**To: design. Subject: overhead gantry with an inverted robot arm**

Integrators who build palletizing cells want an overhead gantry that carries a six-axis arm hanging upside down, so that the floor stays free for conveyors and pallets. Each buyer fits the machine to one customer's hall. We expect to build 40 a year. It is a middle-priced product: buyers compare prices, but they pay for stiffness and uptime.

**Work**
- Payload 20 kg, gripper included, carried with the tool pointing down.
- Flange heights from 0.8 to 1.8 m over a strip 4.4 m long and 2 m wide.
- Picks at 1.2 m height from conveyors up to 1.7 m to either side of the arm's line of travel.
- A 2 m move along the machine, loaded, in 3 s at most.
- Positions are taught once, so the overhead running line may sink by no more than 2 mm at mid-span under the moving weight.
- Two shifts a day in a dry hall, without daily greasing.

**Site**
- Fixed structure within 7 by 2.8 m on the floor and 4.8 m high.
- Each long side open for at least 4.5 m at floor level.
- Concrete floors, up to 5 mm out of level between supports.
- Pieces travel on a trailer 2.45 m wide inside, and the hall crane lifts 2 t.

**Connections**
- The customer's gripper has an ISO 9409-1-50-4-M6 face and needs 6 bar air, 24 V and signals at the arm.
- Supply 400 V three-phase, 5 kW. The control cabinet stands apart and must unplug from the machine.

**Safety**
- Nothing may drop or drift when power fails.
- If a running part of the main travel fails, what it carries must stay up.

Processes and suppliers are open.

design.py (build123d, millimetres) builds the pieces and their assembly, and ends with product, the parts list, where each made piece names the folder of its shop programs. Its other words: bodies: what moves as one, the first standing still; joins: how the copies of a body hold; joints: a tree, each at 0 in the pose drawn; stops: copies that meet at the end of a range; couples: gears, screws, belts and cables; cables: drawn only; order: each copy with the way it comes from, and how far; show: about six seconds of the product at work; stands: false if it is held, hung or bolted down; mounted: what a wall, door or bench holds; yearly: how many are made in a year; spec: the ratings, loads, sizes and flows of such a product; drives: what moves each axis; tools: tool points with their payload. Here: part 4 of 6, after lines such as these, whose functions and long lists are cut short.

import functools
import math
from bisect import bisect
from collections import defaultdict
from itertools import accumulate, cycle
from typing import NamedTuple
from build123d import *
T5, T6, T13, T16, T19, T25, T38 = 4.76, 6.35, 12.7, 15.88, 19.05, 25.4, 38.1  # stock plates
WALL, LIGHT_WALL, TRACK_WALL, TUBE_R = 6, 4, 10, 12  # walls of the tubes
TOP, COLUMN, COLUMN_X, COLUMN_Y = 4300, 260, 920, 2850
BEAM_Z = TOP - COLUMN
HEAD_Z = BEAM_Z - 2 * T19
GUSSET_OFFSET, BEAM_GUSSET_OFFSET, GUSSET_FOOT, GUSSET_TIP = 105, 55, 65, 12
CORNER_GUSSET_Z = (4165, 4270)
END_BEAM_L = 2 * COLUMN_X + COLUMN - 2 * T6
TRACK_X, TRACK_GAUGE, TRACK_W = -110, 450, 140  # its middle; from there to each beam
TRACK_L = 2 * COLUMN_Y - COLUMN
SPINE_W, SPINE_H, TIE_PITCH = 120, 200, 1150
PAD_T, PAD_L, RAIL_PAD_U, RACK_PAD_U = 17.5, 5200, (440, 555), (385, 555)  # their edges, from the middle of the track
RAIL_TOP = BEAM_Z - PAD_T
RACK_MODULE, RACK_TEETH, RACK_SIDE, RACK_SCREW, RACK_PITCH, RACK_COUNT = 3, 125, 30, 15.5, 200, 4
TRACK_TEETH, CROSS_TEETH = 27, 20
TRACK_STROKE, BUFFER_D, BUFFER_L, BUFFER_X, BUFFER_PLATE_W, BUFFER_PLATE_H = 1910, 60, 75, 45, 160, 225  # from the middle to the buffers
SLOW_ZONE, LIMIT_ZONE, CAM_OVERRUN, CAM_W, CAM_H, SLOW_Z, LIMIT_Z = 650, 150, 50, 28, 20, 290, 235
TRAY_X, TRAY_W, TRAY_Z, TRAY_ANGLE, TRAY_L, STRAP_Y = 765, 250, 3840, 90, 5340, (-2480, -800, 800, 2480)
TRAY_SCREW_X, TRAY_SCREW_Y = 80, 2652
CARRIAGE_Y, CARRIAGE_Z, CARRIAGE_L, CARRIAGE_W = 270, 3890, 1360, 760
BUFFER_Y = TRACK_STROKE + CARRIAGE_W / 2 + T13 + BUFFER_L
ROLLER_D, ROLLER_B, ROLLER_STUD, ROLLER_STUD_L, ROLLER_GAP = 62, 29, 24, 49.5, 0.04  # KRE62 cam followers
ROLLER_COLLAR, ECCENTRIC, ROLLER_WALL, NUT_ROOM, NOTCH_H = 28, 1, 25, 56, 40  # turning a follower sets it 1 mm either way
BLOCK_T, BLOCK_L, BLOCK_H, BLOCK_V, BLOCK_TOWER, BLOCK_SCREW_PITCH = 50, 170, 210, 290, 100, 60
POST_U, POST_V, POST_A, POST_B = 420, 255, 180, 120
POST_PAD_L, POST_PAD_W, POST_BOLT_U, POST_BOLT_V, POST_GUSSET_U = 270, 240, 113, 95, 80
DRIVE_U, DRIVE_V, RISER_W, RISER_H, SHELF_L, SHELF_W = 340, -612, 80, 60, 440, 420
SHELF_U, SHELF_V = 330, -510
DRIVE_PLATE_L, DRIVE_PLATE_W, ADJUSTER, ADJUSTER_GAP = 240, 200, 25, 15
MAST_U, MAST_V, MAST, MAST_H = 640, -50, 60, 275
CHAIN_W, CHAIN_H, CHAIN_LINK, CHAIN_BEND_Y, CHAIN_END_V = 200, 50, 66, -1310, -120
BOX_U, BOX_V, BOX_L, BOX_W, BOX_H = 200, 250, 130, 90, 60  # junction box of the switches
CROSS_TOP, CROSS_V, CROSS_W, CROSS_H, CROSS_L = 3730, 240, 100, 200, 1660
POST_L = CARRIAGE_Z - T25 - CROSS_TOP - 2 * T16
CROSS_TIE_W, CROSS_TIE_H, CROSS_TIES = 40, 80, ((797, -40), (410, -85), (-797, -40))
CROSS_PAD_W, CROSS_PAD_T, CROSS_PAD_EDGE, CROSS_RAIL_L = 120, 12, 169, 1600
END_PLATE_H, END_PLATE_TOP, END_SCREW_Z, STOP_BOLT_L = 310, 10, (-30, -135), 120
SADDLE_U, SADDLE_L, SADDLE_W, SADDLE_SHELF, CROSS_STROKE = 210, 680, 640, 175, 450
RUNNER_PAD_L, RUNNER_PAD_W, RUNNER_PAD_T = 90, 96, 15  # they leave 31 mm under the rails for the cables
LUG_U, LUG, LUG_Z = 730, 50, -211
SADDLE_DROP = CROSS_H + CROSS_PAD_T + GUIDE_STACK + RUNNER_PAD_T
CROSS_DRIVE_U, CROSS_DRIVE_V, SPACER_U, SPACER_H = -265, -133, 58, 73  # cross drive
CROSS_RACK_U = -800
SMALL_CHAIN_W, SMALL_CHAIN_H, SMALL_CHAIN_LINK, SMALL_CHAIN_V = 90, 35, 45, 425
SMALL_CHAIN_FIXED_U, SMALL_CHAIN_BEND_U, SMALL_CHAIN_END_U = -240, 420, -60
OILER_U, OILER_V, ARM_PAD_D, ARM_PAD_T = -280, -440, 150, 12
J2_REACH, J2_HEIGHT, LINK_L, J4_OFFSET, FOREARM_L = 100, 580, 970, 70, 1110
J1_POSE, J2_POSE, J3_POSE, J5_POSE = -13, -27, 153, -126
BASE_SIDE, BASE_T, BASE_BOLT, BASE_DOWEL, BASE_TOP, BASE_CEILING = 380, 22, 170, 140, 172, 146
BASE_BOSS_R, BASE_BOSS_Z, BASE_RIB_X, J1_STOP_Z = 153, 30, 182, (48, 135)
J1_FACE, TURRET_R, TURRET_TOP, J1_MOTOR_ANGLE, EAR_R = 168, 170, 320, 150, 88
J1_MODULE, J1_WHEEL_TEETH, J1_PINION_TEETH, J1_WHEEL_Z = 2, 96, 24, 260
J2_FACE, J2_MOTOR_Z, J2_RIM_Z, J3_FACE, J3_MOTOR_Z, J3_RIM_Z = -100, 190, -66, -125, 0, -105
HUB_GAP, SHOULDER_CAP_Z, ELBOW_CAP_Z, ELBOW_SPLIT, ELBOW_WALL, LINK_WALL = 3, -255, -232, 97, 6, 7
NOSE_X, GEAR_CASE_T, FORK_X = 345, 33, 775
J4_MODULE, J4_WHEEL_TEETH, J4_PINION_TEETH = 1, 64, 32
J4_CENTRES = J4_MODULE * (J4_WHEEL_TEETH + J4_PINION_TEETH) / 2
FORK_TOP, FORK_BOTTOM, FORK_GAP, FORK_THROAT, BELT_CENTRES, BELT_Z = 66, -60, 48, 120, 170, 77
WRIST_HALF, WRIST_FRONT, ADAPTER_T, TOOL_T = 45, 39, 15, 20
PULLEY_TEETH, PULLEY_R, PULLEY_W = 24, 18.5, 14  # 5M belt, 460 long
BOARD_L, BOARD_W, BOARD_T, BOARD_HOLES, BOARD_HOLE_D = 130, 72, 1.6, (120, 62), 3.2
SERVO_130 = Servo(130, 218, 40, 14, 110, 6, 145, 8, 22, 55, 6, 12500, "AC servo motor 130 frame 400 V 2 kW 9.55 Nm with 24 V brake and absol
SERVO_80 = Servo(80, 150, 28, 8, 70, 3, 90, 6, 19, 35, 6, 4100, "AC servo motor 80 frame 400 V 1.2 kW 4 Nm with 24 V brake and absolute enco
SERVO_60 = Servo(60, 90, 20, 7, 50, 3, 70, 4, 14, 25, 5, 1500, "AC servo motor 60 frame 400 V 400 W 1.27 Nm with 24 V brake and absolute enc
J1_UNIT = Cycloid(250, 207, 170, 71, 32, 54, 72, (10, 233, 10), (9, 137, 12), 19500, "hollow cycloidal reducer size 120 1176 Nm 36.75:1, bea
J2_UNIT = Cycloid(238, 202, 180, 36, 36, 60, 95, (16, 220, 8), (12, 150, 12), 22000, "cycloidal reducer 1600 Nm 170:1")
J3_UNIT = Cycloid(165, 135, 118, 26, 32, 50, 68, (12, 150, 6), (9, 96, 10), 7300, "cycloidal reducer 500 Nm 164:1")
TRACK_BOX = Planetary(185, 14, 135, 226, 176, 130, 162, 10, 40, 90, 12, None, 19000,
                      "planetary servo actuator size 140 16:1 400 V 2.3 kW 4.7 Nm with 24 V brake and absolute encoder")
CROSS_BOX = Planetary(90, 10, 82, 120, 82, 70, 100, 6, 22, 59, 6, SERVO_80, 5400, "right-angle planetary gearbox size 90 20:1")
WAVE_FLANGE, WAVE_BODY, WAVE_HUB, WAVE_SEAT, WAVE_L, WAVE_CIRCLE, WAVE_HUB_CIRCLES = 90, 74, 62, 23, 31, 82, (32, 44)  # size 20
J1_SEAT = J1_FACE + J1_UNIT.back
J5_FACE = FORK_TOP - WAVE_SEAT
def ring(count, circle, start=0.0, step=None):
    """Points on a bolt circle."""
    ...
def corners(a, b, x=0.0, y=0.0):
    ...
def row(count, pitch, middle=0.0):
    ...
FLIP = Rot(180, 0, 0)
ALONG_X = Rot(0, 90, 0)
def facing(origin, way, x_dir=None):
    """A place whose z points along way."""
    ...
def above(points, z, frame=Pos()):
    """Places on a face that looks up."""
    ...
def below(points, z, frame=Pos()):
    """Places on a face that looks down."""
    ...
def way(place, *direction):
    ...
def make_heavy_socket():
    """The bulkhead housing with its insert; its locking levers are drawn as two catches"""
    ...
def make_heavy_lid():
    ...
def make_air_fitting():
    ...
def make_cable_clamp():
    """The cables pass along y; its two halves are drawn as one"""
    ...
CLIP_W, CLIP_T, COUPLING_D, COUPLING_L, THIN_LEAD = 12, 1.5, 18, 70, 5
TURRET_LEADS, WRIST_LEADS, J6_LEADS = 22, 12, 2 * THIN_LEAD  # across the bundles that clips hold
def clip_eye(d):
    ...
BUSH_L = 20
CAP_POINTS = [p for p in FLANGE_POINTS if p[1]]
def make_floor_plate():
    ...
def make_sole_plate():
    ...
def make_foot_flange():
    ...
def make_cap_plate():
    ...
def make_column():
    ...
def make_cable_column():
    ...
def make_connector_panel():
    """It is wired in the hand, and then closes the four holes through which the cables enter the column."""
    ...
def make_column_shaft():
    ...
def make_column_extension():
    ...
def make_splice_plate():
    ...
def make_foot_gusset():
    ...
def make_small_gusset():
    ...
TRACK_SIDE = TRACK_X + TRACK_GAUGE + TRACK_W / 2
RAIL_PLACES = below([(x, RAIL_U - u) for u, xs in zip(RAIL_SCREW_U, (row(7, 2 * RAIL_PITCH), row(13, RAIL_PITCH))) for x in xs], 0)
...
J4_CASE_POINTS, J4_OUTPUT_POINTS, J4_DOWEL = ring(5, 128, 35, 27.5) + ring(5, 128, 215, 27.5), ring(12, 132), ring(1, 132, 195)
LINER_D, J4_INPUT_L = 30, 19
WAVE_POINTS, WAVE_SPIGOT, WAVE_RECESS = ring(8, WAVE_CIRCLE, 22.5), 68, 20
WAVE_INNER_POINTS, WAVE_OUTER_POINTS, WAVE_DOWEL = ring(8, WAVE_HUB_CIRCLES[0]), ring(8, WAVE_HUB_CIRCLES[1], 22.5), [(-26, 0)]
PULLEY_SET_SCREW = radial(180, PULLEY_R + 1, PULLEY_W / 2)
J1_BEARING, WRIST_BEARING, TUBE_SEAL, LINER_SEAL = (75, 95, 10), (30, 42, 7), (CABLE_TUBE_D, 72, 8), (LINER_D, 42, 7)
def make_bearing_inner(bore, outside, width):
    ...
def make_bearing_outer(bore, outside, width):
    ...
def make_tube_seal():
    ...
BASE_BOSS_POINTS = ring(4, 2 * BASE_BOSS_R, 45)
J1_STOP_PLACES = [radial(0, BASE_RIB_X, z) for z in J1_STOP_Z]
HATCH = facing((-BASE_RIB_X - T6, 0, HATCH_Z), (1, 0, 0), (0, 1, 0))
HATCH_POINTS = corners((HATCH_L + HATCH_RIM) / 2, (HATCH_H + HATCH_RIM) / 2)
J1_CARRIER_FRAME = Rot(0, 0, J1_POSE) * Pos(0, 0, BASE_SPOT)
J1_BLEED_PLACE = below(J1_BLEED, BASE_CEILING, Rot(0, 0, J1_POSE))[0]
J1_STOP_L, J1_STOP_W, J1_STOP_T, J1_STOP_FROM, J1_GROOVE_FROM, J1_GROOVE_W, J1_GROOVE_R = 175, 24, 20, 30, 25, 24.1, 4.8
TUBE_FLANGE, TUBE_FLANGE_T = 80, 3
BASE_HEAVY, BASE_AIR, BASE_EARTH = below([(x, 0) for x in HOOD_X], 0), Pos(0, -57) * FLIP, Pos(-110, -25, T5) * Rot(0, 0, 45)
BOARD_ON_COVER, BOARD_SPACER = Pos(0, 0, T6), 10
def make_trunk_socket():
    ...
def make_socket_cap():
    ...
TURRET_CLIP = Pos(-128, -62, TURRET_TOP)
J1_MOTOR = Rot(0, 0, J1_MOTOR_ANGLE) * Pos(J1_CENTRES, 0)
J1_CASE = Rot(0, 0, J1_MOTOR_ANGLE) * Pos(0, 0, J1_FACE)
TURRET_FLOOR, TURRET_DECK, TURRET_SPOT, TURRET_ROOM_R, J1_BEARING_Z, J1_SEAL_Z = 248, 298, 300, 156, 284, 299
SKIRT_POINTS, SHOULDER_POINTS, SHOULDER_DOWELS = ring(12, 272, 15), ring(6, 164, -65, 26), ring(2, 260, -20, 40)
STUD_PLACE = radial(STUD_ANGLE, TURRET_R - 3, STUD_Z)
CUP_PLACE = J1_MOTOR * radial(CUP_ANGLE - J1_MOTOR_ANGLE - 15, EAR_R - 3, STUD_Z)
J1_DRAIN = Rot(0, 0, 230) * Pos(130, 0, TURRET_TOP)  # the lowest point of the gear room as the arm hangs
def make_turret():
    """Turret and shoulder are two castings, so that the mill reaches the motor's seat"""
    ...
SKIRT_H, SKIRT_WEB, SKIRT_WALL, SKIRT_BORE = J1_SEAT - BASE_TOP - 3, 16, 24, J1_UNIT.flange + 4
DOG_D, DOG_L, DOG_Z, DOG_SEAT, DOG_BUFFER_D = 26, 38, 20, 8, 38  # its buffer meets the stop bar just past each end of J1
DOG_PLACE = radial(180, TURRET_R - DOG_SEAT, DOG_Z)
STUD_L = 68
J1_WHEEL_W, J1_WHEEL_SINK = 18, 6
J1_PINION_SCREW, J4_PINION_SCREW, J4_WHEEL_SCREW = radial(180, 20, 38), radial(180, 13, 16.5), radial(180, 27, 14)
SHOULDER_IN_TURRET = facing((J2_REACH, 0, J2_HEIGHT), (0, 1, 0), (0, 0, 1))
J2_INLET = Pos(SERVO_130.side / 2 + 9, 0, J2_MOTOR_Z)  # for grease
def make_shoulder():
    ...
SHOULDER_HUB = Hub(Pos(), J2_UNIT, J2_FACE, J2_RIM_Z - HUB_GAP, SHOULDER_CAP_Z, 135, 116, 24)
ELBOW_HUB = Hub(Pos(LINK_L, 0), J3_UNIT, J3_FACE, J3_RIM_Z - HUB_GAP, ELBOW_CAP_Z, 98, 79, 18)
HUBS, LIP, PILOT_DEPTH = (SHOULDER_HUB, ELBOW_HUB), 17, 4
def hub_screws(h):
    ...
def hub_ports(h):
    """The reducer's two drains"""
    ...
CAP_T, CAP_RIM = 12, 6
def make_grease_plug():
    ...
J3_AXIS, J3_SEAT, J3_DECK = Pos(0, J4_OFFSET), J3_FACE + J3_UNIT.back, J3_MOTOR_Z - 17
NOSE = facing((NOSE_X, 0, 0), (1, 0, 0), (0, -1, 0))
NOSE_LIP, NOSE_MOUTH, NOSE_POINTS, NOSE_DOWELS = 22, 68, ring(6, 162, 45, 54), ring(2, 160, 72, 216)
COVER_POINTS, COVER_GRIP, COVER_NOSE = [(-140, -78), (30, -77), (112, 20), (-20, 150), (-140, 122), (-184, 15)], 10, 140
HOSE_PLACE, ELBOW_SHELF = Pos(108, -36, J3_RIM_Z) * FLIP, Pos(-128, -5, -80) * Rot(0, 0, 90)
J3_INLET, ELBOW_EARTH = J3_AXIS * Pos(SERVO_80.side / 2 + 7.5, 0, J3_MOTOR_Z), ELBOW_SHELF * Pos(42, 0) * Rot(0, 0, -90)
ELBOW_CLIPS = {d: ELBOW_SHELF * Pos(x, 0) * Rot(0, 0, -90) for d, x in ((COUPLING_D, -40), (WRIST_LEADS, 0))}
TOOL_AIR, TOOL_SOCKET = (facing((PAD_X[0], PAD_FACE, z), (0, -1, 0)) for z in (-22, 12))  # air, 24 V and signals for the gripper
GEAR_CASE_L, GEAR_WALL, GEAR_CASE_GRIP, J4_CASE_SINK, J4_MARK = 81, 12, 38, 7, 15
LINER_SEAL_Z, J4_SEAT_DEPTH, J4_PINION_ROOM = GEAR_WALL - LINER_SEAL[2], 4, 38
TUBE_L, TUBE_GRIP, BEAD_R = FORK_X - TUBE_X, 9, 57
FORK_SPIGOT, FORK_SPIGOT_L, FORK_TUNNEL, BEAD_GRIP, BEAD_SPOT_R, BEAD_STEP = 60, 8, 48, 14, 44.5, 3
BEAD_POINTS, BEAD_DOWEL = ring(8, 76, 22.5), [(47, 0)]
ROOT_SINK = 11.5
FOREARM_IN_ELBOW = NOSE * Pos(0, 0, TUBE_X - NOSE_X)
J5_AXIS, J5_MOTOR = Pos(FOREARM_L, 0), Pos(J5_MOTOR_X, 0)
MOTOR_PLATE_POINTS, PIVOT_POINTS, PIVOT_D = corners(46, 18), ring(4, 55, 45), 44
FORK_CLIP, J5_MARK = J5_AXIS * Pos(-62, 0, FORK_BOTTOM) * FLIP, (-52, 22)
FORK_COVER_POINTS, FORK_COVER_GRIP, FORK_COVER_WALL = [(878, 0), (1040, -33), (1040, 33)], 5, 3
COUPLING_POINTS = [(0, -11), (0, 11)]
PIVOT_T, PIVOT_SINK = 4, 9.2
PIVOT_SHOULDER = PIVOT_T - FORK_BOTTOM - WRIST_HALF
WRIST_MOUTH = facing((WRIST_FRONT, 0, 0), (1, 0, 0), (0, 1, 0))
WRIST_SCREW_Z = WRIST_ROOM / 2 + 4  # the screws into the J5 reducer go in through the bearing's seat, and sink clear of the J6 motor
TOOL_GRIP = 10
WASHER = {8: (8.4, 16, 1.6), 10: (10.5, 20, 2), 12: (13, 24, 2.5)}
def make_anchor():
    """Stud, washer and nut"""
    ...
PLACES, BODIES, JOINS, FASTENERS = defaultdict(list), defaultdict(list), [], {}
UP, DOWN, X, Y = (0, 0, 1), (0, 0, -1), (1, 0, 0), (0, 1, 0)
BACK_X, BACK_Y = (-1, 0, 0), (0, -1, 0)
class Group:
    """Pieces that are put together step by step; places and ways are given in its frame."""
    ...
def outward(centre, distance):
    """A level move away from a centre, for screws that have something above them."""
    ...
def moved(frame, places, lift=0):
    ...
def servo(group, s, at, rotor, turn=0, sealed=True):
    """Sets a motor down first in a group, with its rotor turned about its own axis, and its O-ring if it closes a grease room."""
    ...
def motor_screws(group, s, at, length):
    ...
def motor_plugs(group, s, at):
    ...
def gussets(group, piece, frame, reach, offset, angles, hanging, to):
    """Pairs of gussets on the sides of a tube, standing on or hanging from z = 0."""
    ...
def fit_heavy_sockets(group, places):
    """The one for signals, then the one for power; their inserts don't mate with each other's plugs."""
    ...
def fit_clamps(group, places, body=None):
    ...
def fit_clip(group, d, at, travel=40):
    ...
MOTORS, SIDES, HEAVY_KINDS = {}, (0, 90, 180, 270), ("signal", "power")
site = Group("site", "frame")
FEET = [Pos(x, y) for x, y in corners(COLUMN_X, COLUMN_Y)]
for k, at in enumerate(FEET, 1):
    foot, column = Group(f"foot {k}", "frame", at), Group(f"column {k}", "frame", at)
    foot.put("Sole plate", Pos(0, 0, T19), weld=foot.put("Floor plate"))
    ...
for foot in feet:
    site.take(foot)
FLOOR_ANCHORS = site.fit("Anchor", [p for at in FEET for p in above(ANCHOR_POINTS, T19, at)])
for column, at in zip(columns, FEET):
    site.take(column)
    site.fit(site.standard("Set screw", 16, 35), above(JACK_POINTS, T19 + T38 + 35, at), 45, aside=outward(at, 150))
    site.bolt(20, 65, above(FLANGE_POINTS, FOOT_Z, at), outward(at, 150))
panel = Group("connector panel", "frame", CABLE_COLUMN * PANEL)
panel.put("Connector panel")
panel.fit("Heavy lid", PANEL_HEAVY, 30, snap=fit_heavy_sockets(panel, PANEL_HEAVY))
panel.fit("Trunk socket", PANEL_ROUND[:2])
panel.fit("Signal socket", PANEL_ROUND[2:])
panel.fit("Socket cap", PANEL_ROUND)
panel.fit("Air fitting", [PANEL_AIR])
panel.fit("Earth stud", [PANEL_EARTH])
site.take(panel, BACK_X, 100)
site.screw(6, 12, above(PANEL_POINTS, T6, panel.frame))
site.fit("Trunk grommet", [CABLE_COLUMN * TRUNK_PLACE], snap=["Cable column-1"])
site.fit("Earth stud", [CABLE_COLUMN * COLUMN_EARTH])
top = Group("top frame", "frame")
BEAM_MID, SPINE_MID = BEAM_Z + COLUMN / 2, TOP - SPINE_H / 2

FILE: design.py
spine = top.put("Spine", facing((TRACK_X, -TRACK_L / 2, SPINE_MID), Y, UP))
beams, pads, seats = [], [], []
for side, pad in ((-1, "Rail pad"), (1, "Rack pad")):
    x, out = TRACK_X + side * TRACK_GAUGE, (side, 0, 0)
    ties = top.put("Track tie", [facing((TRACK_X + side * SPINE_W / 2, y, SPINE_MID), out, UP) for y in row(5, TIE_PITCH)], out, weld=spine)
    beams += top.put("Track beam", facing((x, -TRACK_L / 2, BEAM_MID), Y, UP), out)
    JOINS += [[name, beams[-1], "weld"] for name in ties]
    pads.append(Pos(x, 0, RAIL_TOP) * Rot(0, 0, 90 * side))
    seats += top.put(pad, pads[-1], DOWN, weld=beams[-1:])
SWITCH_V = BLOCK_V + BLOCK_L / 2 + T13 + LUG / 2
for piece, zone, v, z in (("Slow cam", SLOW_ZONE, -SWITCH_V, SLOW_Z), ("Limit cam", LIMIT_ZONE, SWITCH_V, LIMIT_Z)):
    middle = TRACK_STROKE + (CAM_OVERRUN - zone) / 2
    top.put(piece, [Pos(TRACK_SIDE + CAM_W / 2, v + y, CARRIAGE_Z + z - CAM_H / 2) * Rot(0, 0, 90) for y in (-middle, middle)], X, weld=beams[-1:])
BUFFER_ENDS = [Pos(TRACK_X, 0, TOP - SPINE_H) * Rot(0, 0, a) * Pos(0, BUFFER_Y) for a in (180, 0)]
BUFFER_SEAT = Pos(0, BUFFER_PAD_W / 2 - 5)
top.put("Buffer pad", moved(Pos(), [at * BUFFER_SEAT for at in BUFFER_ENDS], -T19), DOWN, weld=spine)
for side in (-1, 1):
    y = side * COLUMN_Y
    beam = top.put("End beam", facing((-END_BEAM_L / 2, y, BEAM_MID), X, Y), (0, side, 0))
    JOINS += [[name, beam[0], "weld"] for name in (*spine, *beams)]
    top.fit("Beam lid", [facing((end * END_BEAM_L / 2, y, BEAM_MID), (end, 0, 0), Y) for end in (-1, 1)], weld=beam)
    for end, track_beam in zip((-1, 1), beams):
        cap = top.put("Cap plate", Pos(end * COLUMN_X, y, BEAM_Z - T19), DOWN, weld=beam)
        gussets(top, "Beam gusset", Pos(end * COLUMN_X, y, BEAM_Z), COLUMN / 2, BEAM_GUSSET_OFFSET, (90, 270), False, (beam, cap))
        corner = Pos(TRACK_X + end * (TRACK_GAUGE + TRACK_W / 2), side * TRACK_L / 2) * Rot(0, 0, math.degrees(math.atan2(-side, end)) - 45)
        names = top.put("Corner gusset", [corner * Pos(0, 0, z) for z in CORNER_GUSSET_Z], (0, -side, 0), weld=beam)
        JOINS += [[name, track_beam, "weld"] for name in names]
site.take(top, UP, 400)
for at in FEET:
    site.bolt(20, 90, below(CAP_POINTS, HEAD_Z, at), outward(at, 300))
site.nut(20, [p for at in FEET for p in above(CAP_POINTS, BEAM_Z, at)], 60)

for pad in pads:
    for at in RAILS_ON_PAD:
        site.put("Track rail", pad * at, DOWN)
for pad, seat in zip(pads, seats):
    site.dowel(10, 30, [p for at in RAILS_ON_PAD for p in moved(pad * at, RAIL_DOWELS, -30)], [seat])
site.screw(10, 25, [p for pad in pads for at in RAILS_ON_PAD for p in moved(pad * at, RAIL_PLACES, -RAIL_SINK)])
for at in RACKS_ON_PAD:
    site.put("Rack", pads[-1] * at, DOWN)
site.dowel(8, 40, [p for at in RACKS_ON_PAD for p in moved(pads[-1] * at, RACK_DOWELS, -40)], seats[-1:])
site.screw(8, 35, [p for at in RACKS_ON_PAD for p in moved(pads[-1] * at, RACK_PLACES, -RACK_SINK)])
for k, end in enumerate(BUFFER_ENDS, 1):
    bracket = Group(f"buffer bracket {k}", "frame", end * Pos(0, 0, -2 * T19))
    flange, face = bracket.put("Buffer flange", BUFFER_SEAT), facing((0, T19, -BUFFER_PLATE_H / 2), BACK_Y, X)
    upright = bracket.put("Buffer plate", face, DOWN, weld=flange)
    JOINS.append([*bracket.put("Buffer rib", facing((T13 / 2, T19, 0), BACK_X, Y), DOWN, 250, weld=flange), *upright, "weld"])
    site.take(bracket, DOWN)
    site.screw(12, 35, below(BUFFER_POINTS, 0, bracket.frame * BUFFER_SEAT))
    site.fit("Buffer", above(BUFFER_STUDS, T19, bracket.frame * face))
    site.nut(12, below(BUFFER_STUDS, 0, bracket.frame * face))

# ---------------------------------------------------------------- carriage
CARRIAGE, TRACK_SWITCHES = Pos(TRACK_X, CARRIAGE_Y, CARRIAGE_Z), []
for k, at in enumerate(BLOCK_PLACES, 1):
    block = Group(f"roller block {k}", "carriage", CARRIAGE * at)
    inner = math.copysign(1, at.position.X * at.position.Y)
    block.put("Right roller block" if inner > 0 else "Left roller block")
    rollers = roller_places(inner)
    block.fit("Cam follower", [SIDE_ROLLER, *rollers])
    block.fit("Follower nut", [at * Pos(0, 0, -ROLLER_WALL) * FLIP for at in rollers], 40)
    block.fit("Follower nut", [SIDE_ROLLER * Pos(0, 0, -ROLLER_WALL) * FLIP], ROLLER_STUD_L - ROLLER_WALL + 0.5, aside=lambda at: (0, 70, 0))
    hook = Group(f"hook {k}", "carriage", block.frame)
    blade = hook.put("Catch hook", facing((0, -BLOCK_L / 2 - T13 * (inner > 0), 0), (0, inner, 0), (-inner, 0, 0)))
    if at.position.X > 0:
        lug = facing((inner * BLOCK_T / 2, BLOCK_V - SWITCH_V, LIMIT_Z if at.position.Y > 0 else SLOW_Z), (-inner, 0, 0), Y)
        hook.put("Switch lug", lug, BACK_Y, weld=blade)
        hook.fit("Proximity switch", [lug * FLIP])
        TRACK_SWITCHES.append(at * lug)
    block.take(hook, BACK_Y, 150)
    block.screw(8, 25, moved(Pos(), HOOK_PLACES, T13))
    site.take(block, (math.copysign(1, at.position.X), 0, 0), 80)

carriage = Group("carriage", "carriage", CARRIAGE)
deck = carriage.put("Carriage plate", Pos(0, 0, -T25))
carriage.fit("Striker", [facing((0, end * CARRIAGE_W / 2, -T25 / 2), (0, end, 0), X) for end in (-1, 1)], weld=deck)
POST_FLANGES = [Pos(u, v) for u, v in corners(POST_U, CROSS_V)]
posts = carriage.put("Post", above(corners(POST_U, POST_V), -T25 - POST_L), DOWN, weld=deck)
carriage.put("Post flange", moved(Pos(), POST_FLANGES, -T25 - POST_L - T16), DOWN, weld=posts)
riser = carriage.put("Riser", facing((SHELF_U - SHELF_L / 2, (RISER_W - CARRIAGE_W) / 2, RISER_H / 2), X, Y), weld=deck)
shelf = carriage.put("Drive shelf", Pos(SHELF_U, SHELF_V, RISER_H), weld=riser)
ADJUSTER_AT = Pos(DRIVE_U - DRIVE_PLATE_L / 2 - ADJUSTER_GAP - ADJUSTER / 2, DRIVE_V, RISER_H - ADJUSTER) * Rot(0, 0, 90)
carriage.put("Adjuster block", ADJUSTER_AT, DOWN, weld=shelf)
carriage.put("Chain arm", Pos(0, 0, MAST_H), weld=carriage.put("Chain mast", Pos(MAST_U, MAST_V), weld=deck))


def fit_pinion(drive, axis, g, pinion, spin):
    """On the output shaft of a drive, whose frame is its flange."""
    name, end = axis.capitalize(), Pos(0, 0, COLLAR[g] + pinion.length)
    drive.put(f"{name} pinion", spin * end * FLIP, body=f"{axis} pinion")
    drive.put(f"{name} pinion washer", end, body=f"{axis} pinion")
    drive.screw(END_SCREW[g], {12: 30, 8: 20}[END_SCREW[g]], [end * Pos(0, 0, T5)], f"{axis} pinion")


TRACK_RADIUS, CROSS_RADIUS = RACK_MODULE * TRACK_TEETH / 2, RACK_MODULE * CROSS_TEETH / 2
TRACK_DRIVE = Pos(DRIVE_U, DRIVE_V, RISER_H - T19)
carriage.put("Drive plate", TRACK_DRIVE, DOWN)
carriage.fit(carriage.standard("Washer", 12), below(DRIVE_POINTS, 0, TRACK_DRIVE))
carriage.bolt(12, 40, below(DRIVE_POINTS, -WASHER[12][2], TRACK_DRIVE))
carriage.screw(8, 55, [ADJUSTER_AT * PULL_PLACE])
carriage.nut(8, [ADJUSTER_AT * PUSH_PLACE])
carriage.bolt(8, 50, [ADJUSTER_AT * PUSH_PLACE * Pos(0, 0, 50 - ADJUSTER - ADJUSTER_GAP)])
drive, spin = Group("track drive", "carriage", CARRIAGE * TRACK_DRIVE), Rot(0, 0, -math.degrees((CARRIAGE_Y + DRIVE_V + PAD_L / 2) / TRACK_RADIUS))
*_, stator, rotor, _ = drive.unit([*((f"Track actuator {part}", Pos(), None) for part in ("case", "brake", "encoder", "stator")),
                                   ("Track actuator rotor", Pos(), "track rotor"), ("Track actuator output", spin, "track pinion")])
MOTORS["track rotor"] = [stator, rotor]
fit_pinion(drive, "track", TRACK_BOX, TRACK_PINION, spin)
carriage.take(drive, DOWN)
carriage.screw(TRACK_BOX.screw, 25, below(ring(4, TRACK_BOX.circle, 45), -TRACK_BOX.flange_t, TRACK_DRIVE), aside=outward(TRACK_DRIVE, 60))
carriage.fit("Motor plug", moved(TRACK_DRIVE, ACTUATOR_SOCKETS), 14)
carriage.fit("Earth stud", [CARRIAGE_EARTH])
BOX = Pos(BOX_U, BOX_V)
carriage.put("Junction box", BOX)
carriage.screw(5, 12, above(BOX_POINTS, BOX_FLOOR, BOX))
carriage.put("Terminal block", BOX * TERMINALS_IN_BOX)
carriage.screw(4, 12, above(TERMINAL_POINTS, TERMINAL_FOOT, BOX * TERMINALS_IN_BOX))
carriage.put("Junction lid", BOX * Pos(0, 0, BOX_H))
carriage.screw(4, 12, above(BOX_LID_POINTS, BOX_H + 4, BOX))
fit_clamps(carriage, [CARRIAGE_CLAMP])
site.take(carriage, DOWN, 400)
site.screw(12, 40, [p for at in BLOCK_PLACES for p in below(BLOCK_POINTS, -T25, CARRIAGE * at)], "carriage")

# ---------------------------------------------------------------- cross slide
CROSS = Pos(TRACK_X, CARRIAGE_Y, CROSS_TOP)
SADDLE = CROSS * Pos(SADDLE_U, 0, -SADDLE_DROP)
cross = Group("cross slide", "carriage", CROSS)
CROSS_PADS = [Rot(0, 0, a) * Pos(0, -CROSS_PAD_V, -CROSS_H - CROSS_PAD_T) for a in (0, 180)]
CROSS_ENDS = [facing((end * CROSS_L / 2, v, 0), (end, 0, 0), (0, end, 0)) for end in (-1, 1) for v in (-CROSS_V, CROSS_V)]
cross_beams = cross.put("Cross beam", facing((-CROSS_BEAM_L / 2, -CROSS_V, -CROSS_H / 2), X, Y))
ties = cross.put("Cross tie", [facing((u, -CROSS_TIE_L / 2, z), Y, X) for u, z in CROSS_TIES], Y, weld=cross_beams)
cross_beams += cross.put("Cross beam", facing((-CROSS_BEAM_L / 2, CROSS_V, -CROSS_H / 2), X, Y), Y)
JOINS += [[name, cross_beams[1], "weld"] for name in ties]
cross.fit("Cross beam lid", [at * Pos(0, -CROSS_H / 2, -T13) for at in CROSS_ENDS], weld=cross_beams)
pads = cross.put("Cross rail pad", CROSS_PADS, DOWN, weld=cross_beams)
LUGS = [Pos(u, CROSS_PAD_EDGE - LUG / 2, LUG_Z) for u in (-LUG_U, LUG_U)]
cross.put("Switch lug", LUGS, DOWN, weld=pads[1:])
post_pads = cross.put("Post pad", POST_FLANGES, weld=cross_beams)
for at, beam, pad in zip(POST_FLANGES, cycle(cross_beams), post_pads):
    gussets(cross, "Small gusset", Pos(at.position.X, 0), CROSS_V + CROSS_W / 2, POST_GUSSET_U, [math.copysign(90, at.position.Y)], True, ([beam], [pad]))
CHAIN_TONGUE = Pos(SMALL_CHAIN_FIXED_U + CHAIN_SCREW, CHAIN_TONGUE_V)
cross.put("Chain tongue", CHAIN_TONGUE, weld=cross_beams[1:])
cross.dowel(12, 24, [p for at in POST_FLANGES[::3] for p in above(POST_DOWEL, T16 - 12, at)], post_pads[::3])
cross.fit("Proximity switch", [at * FLIP for at in LUGS])  # the saddle itself damps them, 60 mm before its stops; it needs 40 from full speed
cross.put("Cross rail", [pad * GUIDE_ON_PAD for pad in CROSS_PADS], DOWN)
cross.screw(8, 25, [p for pad in CROSS_PADS for p in moved(pad * GUIDE_ON_PAD, GUIDE_PLACES, -GUIDE_SINK)])
cross.put("Rack", CROSS_PADS[0] * CROSS_RACK_ON_PAD, DOWN)
cross.dowel(8, 40, moved(CROSS_PADS[0] * CROSS_RACK_ON_PAD, RACK_DOWELS, -40), pads[:1])
cross.screw(8, 30, moved(CROSS_PADS[0] * CROSS_RACK_ON_PAD, RACK_PLACES, -RACK_SINK))
ON_SADDLE = Pos(SADDLE_U, 0, -SADDLE_DROP)
for end in (-1, 1):
    cross.put("Runner block", above([p for p in RUNNER_CENTRES if p[0] * end > 0], RUNNER_PAD_T, ON_SADDLE), (end, 0, 0), 950, "saddle")

saddle = Group("saddle", "saddle", SADDLE)
ARM_ON_SADDLE = Pos(0, 0, -T25 - ARM_PAD_T) * FLIP
ARM_PADS = [Pos(x, y, -ARM_PAD_T) * Rot(0, 0, 180 * (x < 0)) for x, y in BASE_POINTS]
table = saddle.put("Saddle", Pos(0, 0, -T25))
arm_pads = saddle.put("Arm pad", moved(ARM_ON_SADDLE, ARM_PADS), DOWN, weld=table)
saddle.put("Runner pad", above(RUNNER_CENTRES, 0), weld=table)
saddle.dowel(12, 24, above(BASE_DOWEL_POINTS, -12, ARM_ON_SADDLE), [arm_pads[2], arm_pads[1]])
fit_clamps(saddle, CROSSING_CLAMPS)
cross.take(saddle, DOWN)
cross.screw(10, 40, [p for u, v in RUNNER_CENTRES for p in below(RUNNER_POINTS, SADDLE_SINK - T25, ON_SADDLE * Pos(u, v))], "saddle")
cross.fit("End plate", [at * Pos(0, END_PLATE_MID) for at in CROSS_ENDS])
cross.bolt(12, 30, [at * Pos(0, z, T16) for at in CROSS_ENDS for z in END_SCREW_Z])
STOP_FACE = CROSS_STROKE + SADDLE_L / 2 - CROSS_L / 2
cross.nut(12, [at * Pos(0, STOP_Z, T16) for at in CROSS_ENDS])
cross.bolt(12, STOP_BOLT_L, [at * Pos(0, STOP_Z, STOP_FACE + STOP_CAP_L - STOP_CAP_THREAD + STOP_BOLT_L) for at in CROSS_ENDS])
for ends in (CROSS_ENDS[:2], CROSS_ENDS[2:]):
    cross.put("Stop cap", [at * Pos(0, STOP_Z, STOP_FACE) for at in ends], way(ends[0], *DOWN), 16)

CROSS_DRIVE = ON_SADDLE * Pos(CROSS_DRIVE_U, CROSS_DRIVE_V)
CROSS_BOX_AT = CROSS_DRIVE * Pos(0, 0, SPACER_H + T13) * FLIP
cross.put("Drive spacer", [CROSS_DRIVE * Pos(u, SPACER_V - CROSS_DRIVE_V) * Rot(0, 0, 90) for u in (-SPACER_U, SPACER_U)], UP, 300, "saddle")
cross.put("Cross drive plate", CROSS_DRIVE * Pos(0, 0, SPACER_H), UP, 300, "saddle")
cross.fit(cross.standard("Washer", 8), above(SPACER_POINTS, SPACER_H + T13, CROSS_DRIVE), body="saddle")
cross.screw(8, 100, above(SPACER_POINTS, SPACER_H + T13 + WASHER[8][2], CROSS_DRIVE), "saddle")
drive, spin = Group("cross drive", "saddle", CROSS * CROSS_BOX_AT), Rot(0, 0, 90 + math.degrees((SADDLE_U + CROSS_DRIVE_U - CROSS_RACK_U) / CROSS_RADIUS))
drive.unit([("Cross gearbox case", Pos(), None), ("Cross gearbox output", spin, "cross pinion"), ("Cross gearbox input", CROSS_INPUT, "cross rotor")])
fit_pinion(drive, "cross", CROSS_BOX, CROSS_PINION, spin)
CROSS_MOTOR = drive.frame * CROSS_INPUT
motor = Group("cross motor", "saddle", CROSS_MOTOR)
servo(motor, SERVO_80, Pos(), "cross rotor", sealed=False)
motor_plugs(motor, SERVO_80, Pos())
drive.take(motor, BACK_Y, 60)
motor_screws(drive, SERVO_80, CROSS_INPUT, 20)
cross.take(drive)
cross.screw(CROSS_BOX.screw, 20, below(ring(4, CROSS_BOX.circle, 45), -CROSS_BOX.flange_t, CROSS_BOX_AT), "saddle", aside=outward(CROSS_DRIVE, 14))
OILER = ON_SADDLE * Pos(OILER_U, OILER_V)
for piece, z in (("Grease stem", 0), ("Grease cup", STEM_L), ("Lubricator drive", STEM_L + CUP_L)):
    cross.put(piece, OILER * Pos(0, 0, z), body="saddle")
CROSS_CHAIN = facing((SMALL_CHAIN_BEND_U, SMALL_CHAIN_V, SMALL_CHAIN_H / 2 + SMALL_CHAIN_R - SADDLE_DROP), Y, BACK_X)
cross.lay("Cross chain", CROSS_CHAIN, moved(ON_SADDLE, CROSS_CHAIN_ENDS), "saddle")
cross.screw(6, 12, above(CHAIN_TONGUE_POINTS, T6 + CHAIN_FOOT, CHAIN_TONGUE))
site.take(cross, DOWN, 400)
site.fit(site.standard("Bolt", 12, 30), [p for at in POST_FLANGES for p in below(POST_POINTS, 0, CROSS * at)], 160, "carriage",
         lambda at: (math.copysign(700, at.position.X - TRACK_X), 0, 0))

# ---------------------------------------------------------------- arm
ARM = SADDLE * ARM_ON_SADDLE
TURRET = ARM * Rot(0, 0, J1_POSE)
SHOULDER = TURRET * SHOULDER_IN_TURRET
LINK = SHOULDER * Rot(0, 0, J2_POSE)
ELBOW = LINK * Pos(LINK_L, 0) * Rot(0, 0, J3_POSE) * J3_AXIS.inverse()
WRIST = ELBOW * J5_AXIS * Rot(0, 0, J5_POSE)


def reducer(axis, u, case_at, carrier_at, case_body, carrier_body, more):
    """A cycloidal reducer with its O-ring, as a group."""
    unit = Group(f"{axis} reducer", case_body)
    spurs = above(crank_points(u), u.length, carrier_at)
    unit.unit([(f"{axis} reducer case", case_at, None), (f"{axis} reducer seal", case_at, None), (f"{axis} reducer carrier", carrier_at, carrier_body),
               (f"{axis} reducer spur", spurs, carrier_body), *more])
    unit.put(f"{axis} O-ring", case_at * Pos(0, 0, u.back + 7), way(case_at), u.length)
    return unit


def joint_motor(axis, s, frame, body, unit_z, motor_z):
    """A motor on the axis of a cycloidal reducer, with the reducer's input pinion on its shaft."""
    motor, at = Group(f"{axis} motor", body, frame * Rot(0, 0, 180)), Pos(0, 0, motor_z) * FLIP
    servo(motor, s, at, f"{axis} rotor")
    motor.put(f"{axis} reducer input", Pos(0, 0, unit_z), DOWN, 60, f"{axis} rotor")
    motor.screw(6, 8, [hole.at * Pos(0, 0, -0.01) for hole in sleeve_threads(s, motor_z)], f"{axis} rotor", "Set screw")
    return motor, motor.frame * at


def bearing(group, piece, at, come, bodies, journal, seat):
    """Its inner ring is pressed on the journal; the outer one slides into its seat later, and is set there in retaining compound."""
    inner, outer = group.unit([(f"{piece} {ring_name} ring", at, body) for ring_name, body in zip(("inner", "outer"), bodies)], come, 100)
    JOINS.extend([[inner, *journal, "press"], [outer, *seat, "glue"]])


# J1 and J2
arm = Group("arm", "turret", TURRET)
turret = arm.put("Turret")
arm.put("Tube seal", Pos(0, 0, J1_SEAL_Z), DOWN, press=turret)
arm.fit("Grease plug", [J1_DRAIN], 20)
fit_clip(arm, TURRET_LEADS, TURRET_CLIP)
arm.dowel(10, 24, above(SHOULDER_DOWELS, TURRET_TOP - 12), turret)
arm.put("Shoulder", SHOULDER_IN_TURRET)
arm.screw(12, 40, below(SHOULDER_POINTS, TURRET_SPOT))
J1_WHEEL_AT = TURRET * Rot(0, 0, J1_MOTOR_ANGLE)
unit = reducer("J1", J1_UNIT, TURRET * J1_CASE, TURRET * Pos(0, 0, J1_FACE), "turret", "saddle", [("J1 reducer sun", J1_WHEEL_AT * Pos(0, 0, J1_FACE), "J1 wheel")])
wheel = unit.put("J1 wheel", J1_WHEEL_AT * Pos(0, 0, J1_WHEEL_Z), way(TURRET), body="J1 wheel")
unit.screw(5, 20, above(ring(6, 96), J1_WHEEL_Z + J1_WHEEL_W - J1_WHEEL_SINK, J1_WHEEL_AT), "J1 wheel")
bearing(unit, "J1 bearing", TURRET * Pos(0, 0, J1_BEARING_Z), way(TURRET), ("J1 wheel", "turret"), wheel, turret)
arm.take(unit, DOWN, 120)
arm.screw(10, 35, moved(J1_CASE, case_places(J1_UNIT)))
SKIRT_AT = Pos(0, 0, J1_SEAT - SKIRT_H)
arm.put("Turret skirt", SKIRT_AT, DOWN)
arm.screw(8, 30, below(SKIRT_POINTS, J1_SEAT - SKIRT_WEB))
for piece, at, size, length, grip in (("Stop dog", SKIRT_AT * DOG_PLACE, 12, 55, DOG_L), ("Stop stud", STUD_PLACE, 12, 80, STUD_L)):
    arm.fit(piece, [at])
    arm.screw(size, length, [at * Pos(0, 0, grip)])
arm.fit("Dog buffer", [SKIRT_AT * DOG_PLACE], press=["Stop dog-1"])
J1_MOTOR_AT, J1_HALF_TOOTH = J1_MOTOR * Pos(0, 0, TURRET_TOP) * Rot(0, 0, -90) * FLIP, 180 / J1_PINION_TEETH
motor = Group("J1 motor", "turret", TURRET)
servo(motor, SERVO_130, J1_MOTOR_AT, "J1 rotor", -90 - J1_HALF_TOOTH)
pinion_at = J1_MOTOR * Rot(0, 0, J1_HALF_TOOTH) * Pos(0, 0, J1_WHEEL_Z - 2)
motor.put("J1 pinion", pinion_at, DOWN, body="J1 rotor")
motor.screw(6, 8, [pinion_at * J1_PINION_SCREW * Pos(0, 0, -1.01)], "J1 rotor", "Set screw")
arm.take(motor, UP, 80)
motor_screws(arm, SERVO_130, J1_MOTOR_AT, 25)
motor_plugs(arm, SERVO_130, J1_MOTOR_AT)
arm.fit("Grease elbow", [CUP_PLACE])
for piece, z in (("Grease stem", 0), ("Grease cup", STEM_L), ("Grease cup lid", STEM_L + CUP_L)):
    arm.fit(piece, [CUP_PLACE * Pos(ELBOW_BRANCH, 0, ELBOW_REACH) * ALONG_X * Pos(0, 0, z)], 20)

base = Group("arm base", "saddle", ARM)
casting, TUBE_AT = base.put("Arm base"), Rot(0, 0, J1_POSE) * Pos(0, 0, J1_FACE - TUBE_FLANGE_T)
base.dowel(CARRIER_DOWEL, 20, above(carrier_dowel(J1_UNIT), J1_FACE - 10, Rot(0, 0, J1_POSE)), casting)
base.fit("Grease plug", [J1_BLEED_PLACE], 20)
cable_tube = base.put("Cable tube", TUBE_AT, glue=casting)  # retaining compound, which also seals the grease room
base.put("Tube liner", Pos(0, 0, TURRET_TOP), press=cable_tube)
base.put("Harness bush", TUBE_AT, DOWN, 50, press=cable_tube)
arm.take(base, DOWN, 200)
arm.frame, arm.body = ARM, "saddle"
arm.screw(12, 40, moved(J1_CARRIER_FRAME, carrier_places(J1_UNIT)))
arm.put("J1 stop", Pos(BASE_RIB_X, 0, J1_STOP_FROM + J1_STOP_L / 2) * ALONG_X, X)
arm.fit(arm.standard("Washer", 10), moved(Pos(), J1_STOP_PLACES, J1_STOP_T))
arm.screw(10, 35, moved(Pos(), J1_STOP_PLACES, J1_STOP_T + WASHER[10][2]))
SOCKET_PLATE = Pos(0, 0, BASE_BOSS_Z - T5)
sockets = Group("socket plate", "saddle", ARM * SOCKET_PLATE)
sockets.put("Socket plate")
base_sockets = fit_heavy_sockets(sockets, BASE_HEAVY)
sockets.fit("Air fitting", [BASE_AIR])
sockets.fit("Earth stud", [BASE_EARTH])
arm.take(sockets, DOWN, 100)
arm.screw(6, 12, below(BASE_BOSS_POINTS, 0, SOCKET_PLATE))
hatch = Group("service cover", "saddle", ARM * HATCH)
hatch.put("Service cover")
hatch.fit("Board spacer", above(BOARD_POINTS, 0, BOARD_ON_COVER))
BOARD_AT = BOARD_ON_COVER * Pos(0, 0, BOARD_SPACER)
hatch.put("Brake board", BOARD_AT, UP, 60)
hatch.screw(3, 8, above(BOARD_POINTS, BOARD_T, BOARD_AT))
arm.take(hatch, BACK_X, 80)
arm.screw(5, 14, below(HATCH_POINTS, 0, HATCH))

arm.frame, arm.body = SHOULDER, "turret"
J2_CASE = Pos(0, 0, J2_FACE)
arm.take(reducer("J2", J2_UNIT, SHOULDER * J2_CASE, LINK * J2_CASE, "turret", "lower arm", []), DOWN, 120)
arm.screw(8, 35, moved(J2_CASE, case_places(J2_UNIT)))
arm.fit("Grease plug", [J2_INLET], 20)
motor, J2_MOTOR_AT = joint_motor("J2", SERVO_130, SHOULDER, "turret", J2_FACE, J2_MOTOR_Z)
arm.take(motor, UP, 240)
motor_screws(arm, SERVO_130, SHOULDER.inverse() * J2_MOTOR_AT, 25)
motor_plugs(arm, SERVO_130, SHOULDER.inverse() * J2_MOTOR_AT)
arm.frame, arm.body = LINK, "lower arm"
link = Group("lower arm", "lower arm", LINK)

link.dowel(CARRIER_DOWEL, 20, [at for h in HUBS for at in above(carrier_dowel(h.unit), h.face - 10, h.at)], link.put("Lower arm"))
arm.take(link, DOWN, 150)
arm.screw(12, 45, hub_screws(SHOULDER_HUB))

# J3 and J4
elbow = Group("elbow", "elbow", ELBOW)
housing = elbow.put("Elbow housing")
J3_CASE = J3_AXIS * Pos(0, 0, J3_FACE)
elbow.take(reducer("J3", J3_UNIT, ELBOW * J3_CASE, LINK * ELBOW_HUB.at * Pos(0, 0, J3_FACE), "elbow", "lower arm", []), DOWN, 100)
elbow.screw(6, 30, moved(J3_CASE, case_places(J3_UNIT)))
holder, _ = (fit_clip(elbow, d, at, 200) for d, at in ELBOW_CLIPS.items())
J4_COUPLING = ELBOW_CLIPS[COUPLING_D] * clip_eye(COUPLING_D) * ALONG_X
elbow.fit("Lead coupling", [J4_COUPLING], 45, aside=lambda at: (0, 0, 600), clamp=holder)
elbow.fit("Air fitting", [TOOL_AIR])
elbow.fit("Tool socket", [TOOL_SOCKET])
elbow.fit("Earth stud", [ELBOW_EARTH], 200)
elbow.fit("Grease plug", [J3_INLET], 120)
motor, J3_MOTOR_AT = joint_motor("J3", SERVO_80, ELBOW * J3_AXIS, "elbow", J3_FACE, J3_MOTOR_Z)
motor_plugs(motor, SERVO_80, motor.frame.inverse() * J3_MOTOR_AT)
elbow.take(motor, UP, 200)
motor_screws(elbow, SERVO_80, ELBOW.inverse() * J3_MOTOR_AT, 18)
elbow.fit("Conduit gland", [HOSE_PLACE])
elbow.dowel(6, 16, above(NOSE_DOWELS, -8, NOSE), housing)
gears = Group("J4 gears", "elbow", ELBOW * NOSE)
gears.put("Liner seal", Pos(0, 0, LINER_SEAL_Z), press=gears.put("J4 gear case"))
J4_UNIT_AT, J4_MOTOR_AT, J4_HALF_TOOTH = Pos(0, 0, GEAR_CASE_T), Pos(J4_CENTRES, 0), 180 / J4_PINION_TEETH
unit = Group("J4 reducer", "elbow", gears.frame * J4_UNIT_AT)
unit.unit([("J4 reducer case", Pos(), None), ("J4 reducer output", Pos(), "forearm"), ("J4 wave generator", Pos(), "J4 wheel")])
unit.put("J4 wheel", Pos(0, 0, -J4_INPUT_L), DOWN, 50, "J4 wheel")
unit.screw(4, 6, [Pos(0, 0, -J4_INPUT_L) * J4_WHEEL_SCREW * Pos(0, 0, -1.01)], "J4 wheel", "Set screw")
gears.take(unit, UP, 100)
gears.screw(6, 40, below(J4_CASE_POINTS, J4_CASE_SINK))
motor = Group("J4 motor", "elbow", gears.frame * J4_MOTOR_AT)
servo(motor, SERVO_60, Pos(), "J4 rotor", J4_HALF_TOOTH)
pinion_at = Rot(0, 0, J4_HALF_TOOTH) * Pos(0, 0, SERVO_60.reach) * FLIP
motor.put("J4 pinion", pinion_at, body="J4 rotor")
motor.screw(4, 6, [pinion_at * J4_PINION_SCREW * Pos(0, 0, -0.01)], "J4 rotor", "Set screw")
gears.take(motor, DOWN, 60)
motor_screws(gears, SERVO_60, J4_MOTOR_AT, 14)
elbow.take(gears, X, 150)
elbow.screw(6, 50, above(NOSE_POINTS, GEAR_CASE_GRIP, NOSE))
arm.take(elbow, UP, 200)
arm.screw(10, 35, moved(ELBOW_HUB.at, hub_screws(ELBOW_HUB)))
arm.fit("Grease plug", [at for h in HUBS for at in hub_ports(h)], 20)
CAPS = [h.at * Pos(0, 0, h.cap) * FLIP for h in HUBS]
for piece, h, at in zip(("Shoulder cap", "Elbow cap"), HUBS, CAPS):
    arm.fit(piece, [at])
    arm.screw(5, 14, above(h.cap_points, CAP_RIM, at))
    arm.fit("Conduit gland", [at * Pos(0, 0, CAP_T)])

# J5 and J6
wrist = Group("wrist", "wrist", WRIST)
wrist_body = wrist.put("Wrist body")
wrist.dowel(4, 8, above(WAVE_DOWEL, J5_FACE - 4), wrist_body)
fork = Group("fork", "forearm", ELBOW)
cheeks = fork.put("Wrist fork")
fork.take(wrist, X, 180)
J5_UNIT_AT, KEY_ASIDE = J5_AXIS * Pos(0, 0, J5_FACE), Rot(0, 0, 90)
fork.unit([("J5 reducer case", J5_UNIT_AT, None), ("J5 reducer output", J5_UNIT_AT * Rot(0, 0, J5_POSE), "wrist"), ("J5 wave generator", J5_UNIT_AT * KEY_ASIDE, "J5 pulley")], UP, 60)
fork.screw(4, 18, above(WAVE_POINTS, WAVE_L, J5_UNIT_AT))
fork.screw(5, 16, below(WAVE_INNER_POINTS, WRIST_SCREW_Z, J5_AXIS * Rot(0, 0, J5_POSE)), "wrist")
PIVOT_AT = J5_AXIS * Pos(0, 0, FORK_BOTTOM - PIVOT_T)
pivot = Group("pivot", "forearm", ELBOW * PIVOT_AT)
journal = pivot.put("Wrist pivot")
bearing(pivot, "Wrist bearing", Pos(0, 0, PIVOT_SHOULDER), UP, ("forearm", "wrist"), journal, wrist_body)
pivot.put("Pivot grommet", Pos(), DOWN, 50, snap=journal)
fork.take(pivot, DOWN, 50)
fork.screw(4, 12, below(PIVOT_POINTS, (PIVOT_SINK - 2.24 * 4) / 2, PIVOT_AT), kind="Countersunk screw")
fit_clip(fork, J6_LEADS, FORK_CLIP)
FORK_BUSH = Pos(FORK_X - FORK_SPIGOT_L, 0) * ALONG_X
FORK_COUPLINGS = above(COUPLING_POINTS, BUSH_L / 2, FORK_BUSH)
fork.put("Lead coupling", FORK_COUPLINGS, BACK_X, 60, press=fork.put("Fork bush", FORK_BUSH, BACK_X, 30, press=cheeks))
J5_MOTOR_AT = J5_MOTOR * Pos(0, 0, FORK_TOP)
motor = Group("J5 motor", "forearm", ELBOW * J5_MOTOR_AT)
servo(motor, SERVO_60, Pos(), "J5 rotor", 90, sealed=False)
motor.put("J5 motor plate")
motor_screws(motor, SERVO_60, Pos(), 12)
fork.take(motor, UP, 140)
fork.screw(4, 12, above(MOTOR_PLATE_POINTS, T5, J5_MOTOR_AT))
for at, body_name in ((J5_AXIS * KEY_ASIDE * Pos(0, 0, BELT_Z), "J5 pulley"), (J5_MOTOR * KEY_ASIDE * Pos(0, 0, BELT_Z + PULLEY_W) * FLIP, "J5 rotor")):
    fork.put("Pulley", at, UP, 30, body_name)
    fork.screw(4, 8, [at * PULLEY_SET_SCREW * Pos(0, 0, SERVO_60.shaft / 2 + 8 - PULLEY_R - 1.01)], body_name, "Set screw")
fork.steps.append({"put": fork.copies("Belt", Pos(FOREARM_L - BELT_CENTRES / 2, 0, BELT_Z + 2.5)), "in_place": "wound"})  # looped under the motor pulley's flange first

hand = Group("hand", "wrist", WRIST * WRIST_MOUTH)
J6_UNIT_AT = Pos(0, 0, ADAPTER_T + WAVE_L) * FLIP
hand.unit([("J6 reducer case", J6_UNIT_AT, None), ("J6 reducer output", J6_UNIT_AT, "flange"), ("J6 wave generator", J6_UNIT_AT, "J6 rotor")])
face = Group("tool flange", "flange", hand.frame * J6_UNIT_AT * FLIP)
face.dowel(4, 8, below(WAVE_DOWEL, 4), face.put("Tool flange"))
hand.take(face, UP, 60)
hand.screw(4, 18, above(WAVE_OUTER_POINTS, TOOL_GRIP, J6_UNIT_AT * FLIP), "flange")
motor = Group("J6 motor", "wrist", hand.frame)
servo(motor, SERVO_60, Pos(), "J6 rotor", sealed=False)
motor.put("J6 adapter")
motor_screws(motor, SERVO_60, Pos(), 14)
hand.take(motor, DOWN, 60)
fork.take(hand, way(Rot(0, 0, J5_POSE), *X), 150)
fork.screw(4, 35, above(WAVE_POINTS, ADAPTER_T + WAVE_L - WAVE_SEAT, ELBOW.inverse() * hand.frame), "wrist")

arm.frame, arm.body = ELBOW, "forearm"
forearm = Group("forearm", "forearm", ELBOW * FOREARM_IN_ELBOW)
casting = forearm.put("Forearm")
forearm.dowel(5, 12, below(J4_DOWEL, 6), casting)
forearm.dowel(6, 16, above(BEAD_DOWEL, TUBE_L - 8), casting)
forearm.take(fork, UP, 80)
forearm.screw(6, 25, below(BEAD_POINTS, TUBE_L - BEAD_GRIP))
arm.take(forearm, X, 80)
arm.fit(arm.standard("Countersunk screw", 5, 20), above(J4_OUTPUT_POINTS, TUBE_GRIP - (ROOT_SINK - 2.24 * 5) / 2, FOREARM_IN_ELBOW), 120,
        aside=lambda at: (at.position - Vector(at.position.X, 0, 0)).normalized() * 60)
arm.put("Belt cover")
arm.screw(4, 12, above(FORK_COVER_POINTS, FORK_TOP + FORK_COVER_GRIP))
arm.put("Cable cover", come=DOWN)
arm.screw(4, 12, below(FORK_COVER_POINTS, FORK_BOTTOM - FORK_COVER_GRIP))
arm.put("Elbow cover", body="elbow")
arm.screw(5, 20, above(COVER_POINTS, ELBOW_SPLIT + COVER_GRIP), "elbow")
site.take(arm, DOWN, 200)
site.screw(16, 55, above(BASE_POINTS, BASE_T - 1, ARM), "saddle", aside=outward(ARM, 600))
HOODS = moved(sockets.frame, BASE_HEAVY)
for kind, at, socket in zip(HEAVY_KINDS, HOODS, base_sockets):
    site.fit(f"Heavy {kind} plug", [at], 45, "saddle", lambda at: (900, 0, 0), snap=[socket])

# ---------------------------------------------------------------- tray and track chain
tray = Group("tray", "frame", Pos(TRAY_X, 0, TRAY_Z))
angles = tray.put("Tray angle", facing((-TRAY_W / 2, 0, 0), BACK_Y, X))
straps = tray.put("Tray strap", [Pos(0, y, -WALL) for y in STRAP_Y], DOWN, weld=angles)
angles = tray.put("Tray angle", facing((TRAY_W / 2, 0, 0), Y, BACK_X))
JOINS += [[name, *angles, "weld"] for name in straps]
site.take(tray, X, 500)
site.bolt(10, 25, above(corners(TRAY_SCREW_X, TRAY_SCREW_Y), WALL, tray.frame))
site.nut(10, below(corners(TRAY_SCREW_X, TRAY_SCREW_Y), -WALL, tray.frame))
TRACK_CHAIN = facing((TRAY_X, CHAIN_BEND_Y, TRAY_Z + WALL + CHAIN_H / 2 + CHAIN_R), X, Y)
site.lay("Track chain", TRACK_CHAIN, moved(CARRIAGE, TRACK_CHAIN_ENDS, MAST_H + T6), "carriage")
site.screw(6, 12, above([(-TRAY_SCREW_X, 0), (TRAY_SCREW_X, 0)], WALL + CHAIN_FOOT, tray.frame))


def copies(name, piece):
    return [at * piece for at in PLACES[name]]


if __name__ == "__main__":
    assembly = Compound(children=[
        *copies("Floor plate", make_floor_plate()),  # Floor plate
        *copies("Sole plate", make_sole_plate()),  # Sole plate
        *copies("Foot flange", make_foot_flange()),  # Foot flange
        *copies("Column shaft", make_column_shaft()),  # Column shaft
        *copies("Column extension", make_column_extension()),  # Column extension
        *copies("Splice plate", make_splice_plate()),  # Splice plate
        *copies("Cap plate", make_cap_plate()),  # Cap plate
        *copies("Foot gusset", make_foot_gusset()),  # Foot gusset
        *copies("Small gusset", make_small_gusset()),  # Small gusset
        *copies("Column", make_column()),  # Column
        *copies("Tray bracket", make_tray_bracket()),  # Tray bracket
        *copies("Cable column", make_cable_column()),  # Cable column
        *copies("Anchor", make_anchor()),  # Anchor
        *copies("Connector panel", make_connector_panel()),  # Connector panel
        *copies("Heavy signal socket", make_heavy_socket()),  # Heavy signal socket
        *copies("Heavy power socket", make_heavy_socket()),  # Heavy power socket
        *copies("Heavy lid", make_heavy_lid()),  # Heavy lid
        *copies("Trunk socket", make_trunk_socket()),  # Trunk socket
        *copies("Signal socket", make_trunk_socket()),  # Signal socket
        *copies("Socket cap", make_socket_cap()),  # Socket cap
        *copies("Air fitting", make_air_fitting()),  # Air fitting
        *copies("Trunk grommet", make_trunk_grommet()),  # Trunk grommet
        *copies("Earth stud", make_earth_stud()),  # Earth stud
        *copies("Spine", make_spine()),  # Spine
        *copies("Track tie", make_track_tie()),  # Track tie
        *copies("Track beam", make_track_beam()),  # Track beam
        *copies("Rail pad", make_rail_pad()),  # Rail pad
        *copies("Rack pad", make_rack_pad()),  # Rack pad
        *copies("Slow cam", make_slow_cam()),  # Slow cam
        *copies("Limit cam", make_limit_cam()),  # Limit cam
        *copies("Buffer pad", make_buffer_pad()),  # Buffer pad
        *copies("End beam", make_end_beam()),  # End beam
        *copies("Beam lid", make_beam_lid()),  # Beam lid
        *copies("Beam gusset", make_beam_gusset()),  # Beam gusset
        *copies("Corner gusset", make_corner_gusset()),  # Corner gusset
        *copies("Track rail", make_track_rail()),  # Track rail
        *copies("Rack", make_rack()),  # Rack
        *copies("Buffer flange", make_buffer_flange()),  # Buffer flange
        *copies("Buffer plate", make_buffer_plate()),  # Buffer plate
        *copies("Buffer rib", make_buffer_rib()),  # Buffer rib
        *copies("Buffer", make_buffer()),  # Buffer
        *copies("Proximity switch", make_proximity_switch()),  # Proximity switch
        *copies("Right roller block", make_right_roller_block()),  # Right roller block
        *copies("Cam follower", make_cam_follower()),  # Cam follower
        *copies("Follower nut", make_follower_nut()),  # Follower nut
        *copies("Catch hook", make_catch_hook()),  # Catch hook
        *copies("Left roller block", make_left_roller_block()),  # Left roller block
        *copies("Carriage plate", make_carriage_plate()),  # Carriage plate
        *copies("Striker", make_striker()),  # Striker
        *copies("Post", make_post()),  # Post
        *copies("Post flange", make_post_flange()),  # Post flange
        *copies("Riser", make_riser()),  # Riser
        *copies("Drive shelf", make_drive_shelf()),  # Drive shelf
        *copies("Adjuster block", make_adjuster_block()),  # Adjuster block
        *copies("Chain mast", make_chain_mast()),  # Chain mast
        *copies("Chain arm", make_chain_arm()),  # Chain arm
        *copies("Drive plate", make_drive_plate()),  # Drive plate
        *copies("Track actuator case", make_track_actuator_case()),  # Track actuator case
        *copies("Track actuator brake", make_track_actuator_brake()),  # Track actuator brake
        *copies("Track actuator encoder", make_track_actuator_encoder()),  # Track actuator encoder
        *copies("Track actuator stator", make_track_actuator_stator()),  # Track actuator stator
        *copies("Track actuator rotor", make_track_actuator_rotor()),  # Track actuator rotor
        *copies("Track actuator output", make_gearbox_output(TRACK_BOX)),  # Track actuator output
        *copies("Track pinion", make_track_pinion()),  # Track pinion
        *copies("Track pinion washer", make_track_pinion_washer()),  # Track pinion washer
        *copies("Motor plug", make_motor_plug()),  # Motor plug
        *copies("Junction box", make_junction_box()),  # Junction box
        *copies("Brake board", make_brake_board()),  # Brake board
        *copies("Terminal block", make_terminal_block()),  # Terminal block
        *copies("Junction lid", make_junction_lid()),  # Junction lid
        *copies("Cable clamp", make_cable_clamp()),  # Cable clamp
        *copies("Cross beam", make_cross_beam()),  # Cross beam
        *copies("Cross tie", make_cross_tie()),  # Cross tie
        *copies("Cross beam lid", make_cross_beam_lid()),  # Cross beam lid

        *copies("Cross rail pad", make_cross_rail_pad()),  # Cross rail pad
        *copies("Switch lug", make_switch_lug()),  # Switch lug
        *copies("Post pad", make_post_pad()),  # Post pad
        *copies("Chain tongue", make_chain_tongue()),  # Chain tongue
        *copies("Cross rail", make_cross_rail()),  # Cross rail
        *copies("Runner block", make_runner_block()),  # Runner block
        *copies("Saddle", make_saddle()),  # Saddle
        *copies("Arm pad", make_arm_pad()),  # Arm pad
        *copies("Runner pad", make_runner_pad()),  # Runner pad
        *copies("End plate", make_end_plate()),  # End plate
        *copies("Stop cap", make_stop_cap()),  # Stop cap
        *copies("Drive spacer", make_drive_spacer()),  # Drive spacer
        *copies("Cross drive plate", make_cross_drive_plate()),  # Cross drive plate
        *copies("Cross gearbox case", make_gearbox_case(CROSS_BOX)),  # Cross gearbox case
        *copies("Cross gearbox output", make_gearbox_output(CROSS_BOX)),  # Cross gearbox output
        *copies("Cross gearbox input", make_gearbox_input(CROSS_BOX)),  # Cross gearbox input
        *copies("Cross pinion", make_cross_pinion()),  # Cross pinion
        *copies("Cross pinion washer", make_cross_pinion_washer()),  # Cross pinion washer
        *copies("Servo 80 housing", make_servo_housing(SERVO_80)),  # Servo 80 housing
        *copies("Servo 80 stator", make_servo_stator(SERVO_80)),  # Servo 80 stator
        *copies("Servo 80 brake", make_servo_brake(SERVO_80)),  # Servo 80 brake
        *copies("Servo 80 encoder", make_servo_encoder(SERVO_80)),  # Servo 80 encoder
        *copies("Servo 80 rotor", make_servo_rotor(SERVO_80)),  # Servo 80 rotor
        *copies("Grease stem", make_grease_stem()),  # Grease stem
        *copies("Grease cup", make_grease_cup()),  # Grease cup
        *copies("Lubricator drive", make_lubricator_drive()),  # Lubricator drive
        *copies("Cross chain", make_cross_chain()),  # Cross chain
        *copies("Cross chain end", make_chain_end(SMALL_CHAIN_H)),  # Cross chain end
        *copies("Turret", make_turret()),  # Turret
        *copies("Tube seal", make_tube_seal()),  # Tube seal
        *copies("J1 bearing inner ring", make_bearing_inner(*J1_BEARING)),  # J1 bearing inner ring
        *copies("J1 bearing outer ring", make_bearing_outer(*J1_BEARING)),  # J1 bearing outer ring
        *copies("Grease plug", make_grease_plug()),  # Grease plug
        *copies("Shoulder", make_shoulder()),  # Shoulder
        *copies("J1 reducer case", make_cycloid_case(J1_UNIT)),  # J1 reducer case
        *copies("J1 reducer seal", make_cycloid_seal(J1_UNIT)),  # J1 reducer seal
        *copies("J1 reducer carrier", make_cycloid_carrier(J1_UNIT)),  # J1 reducer carrier
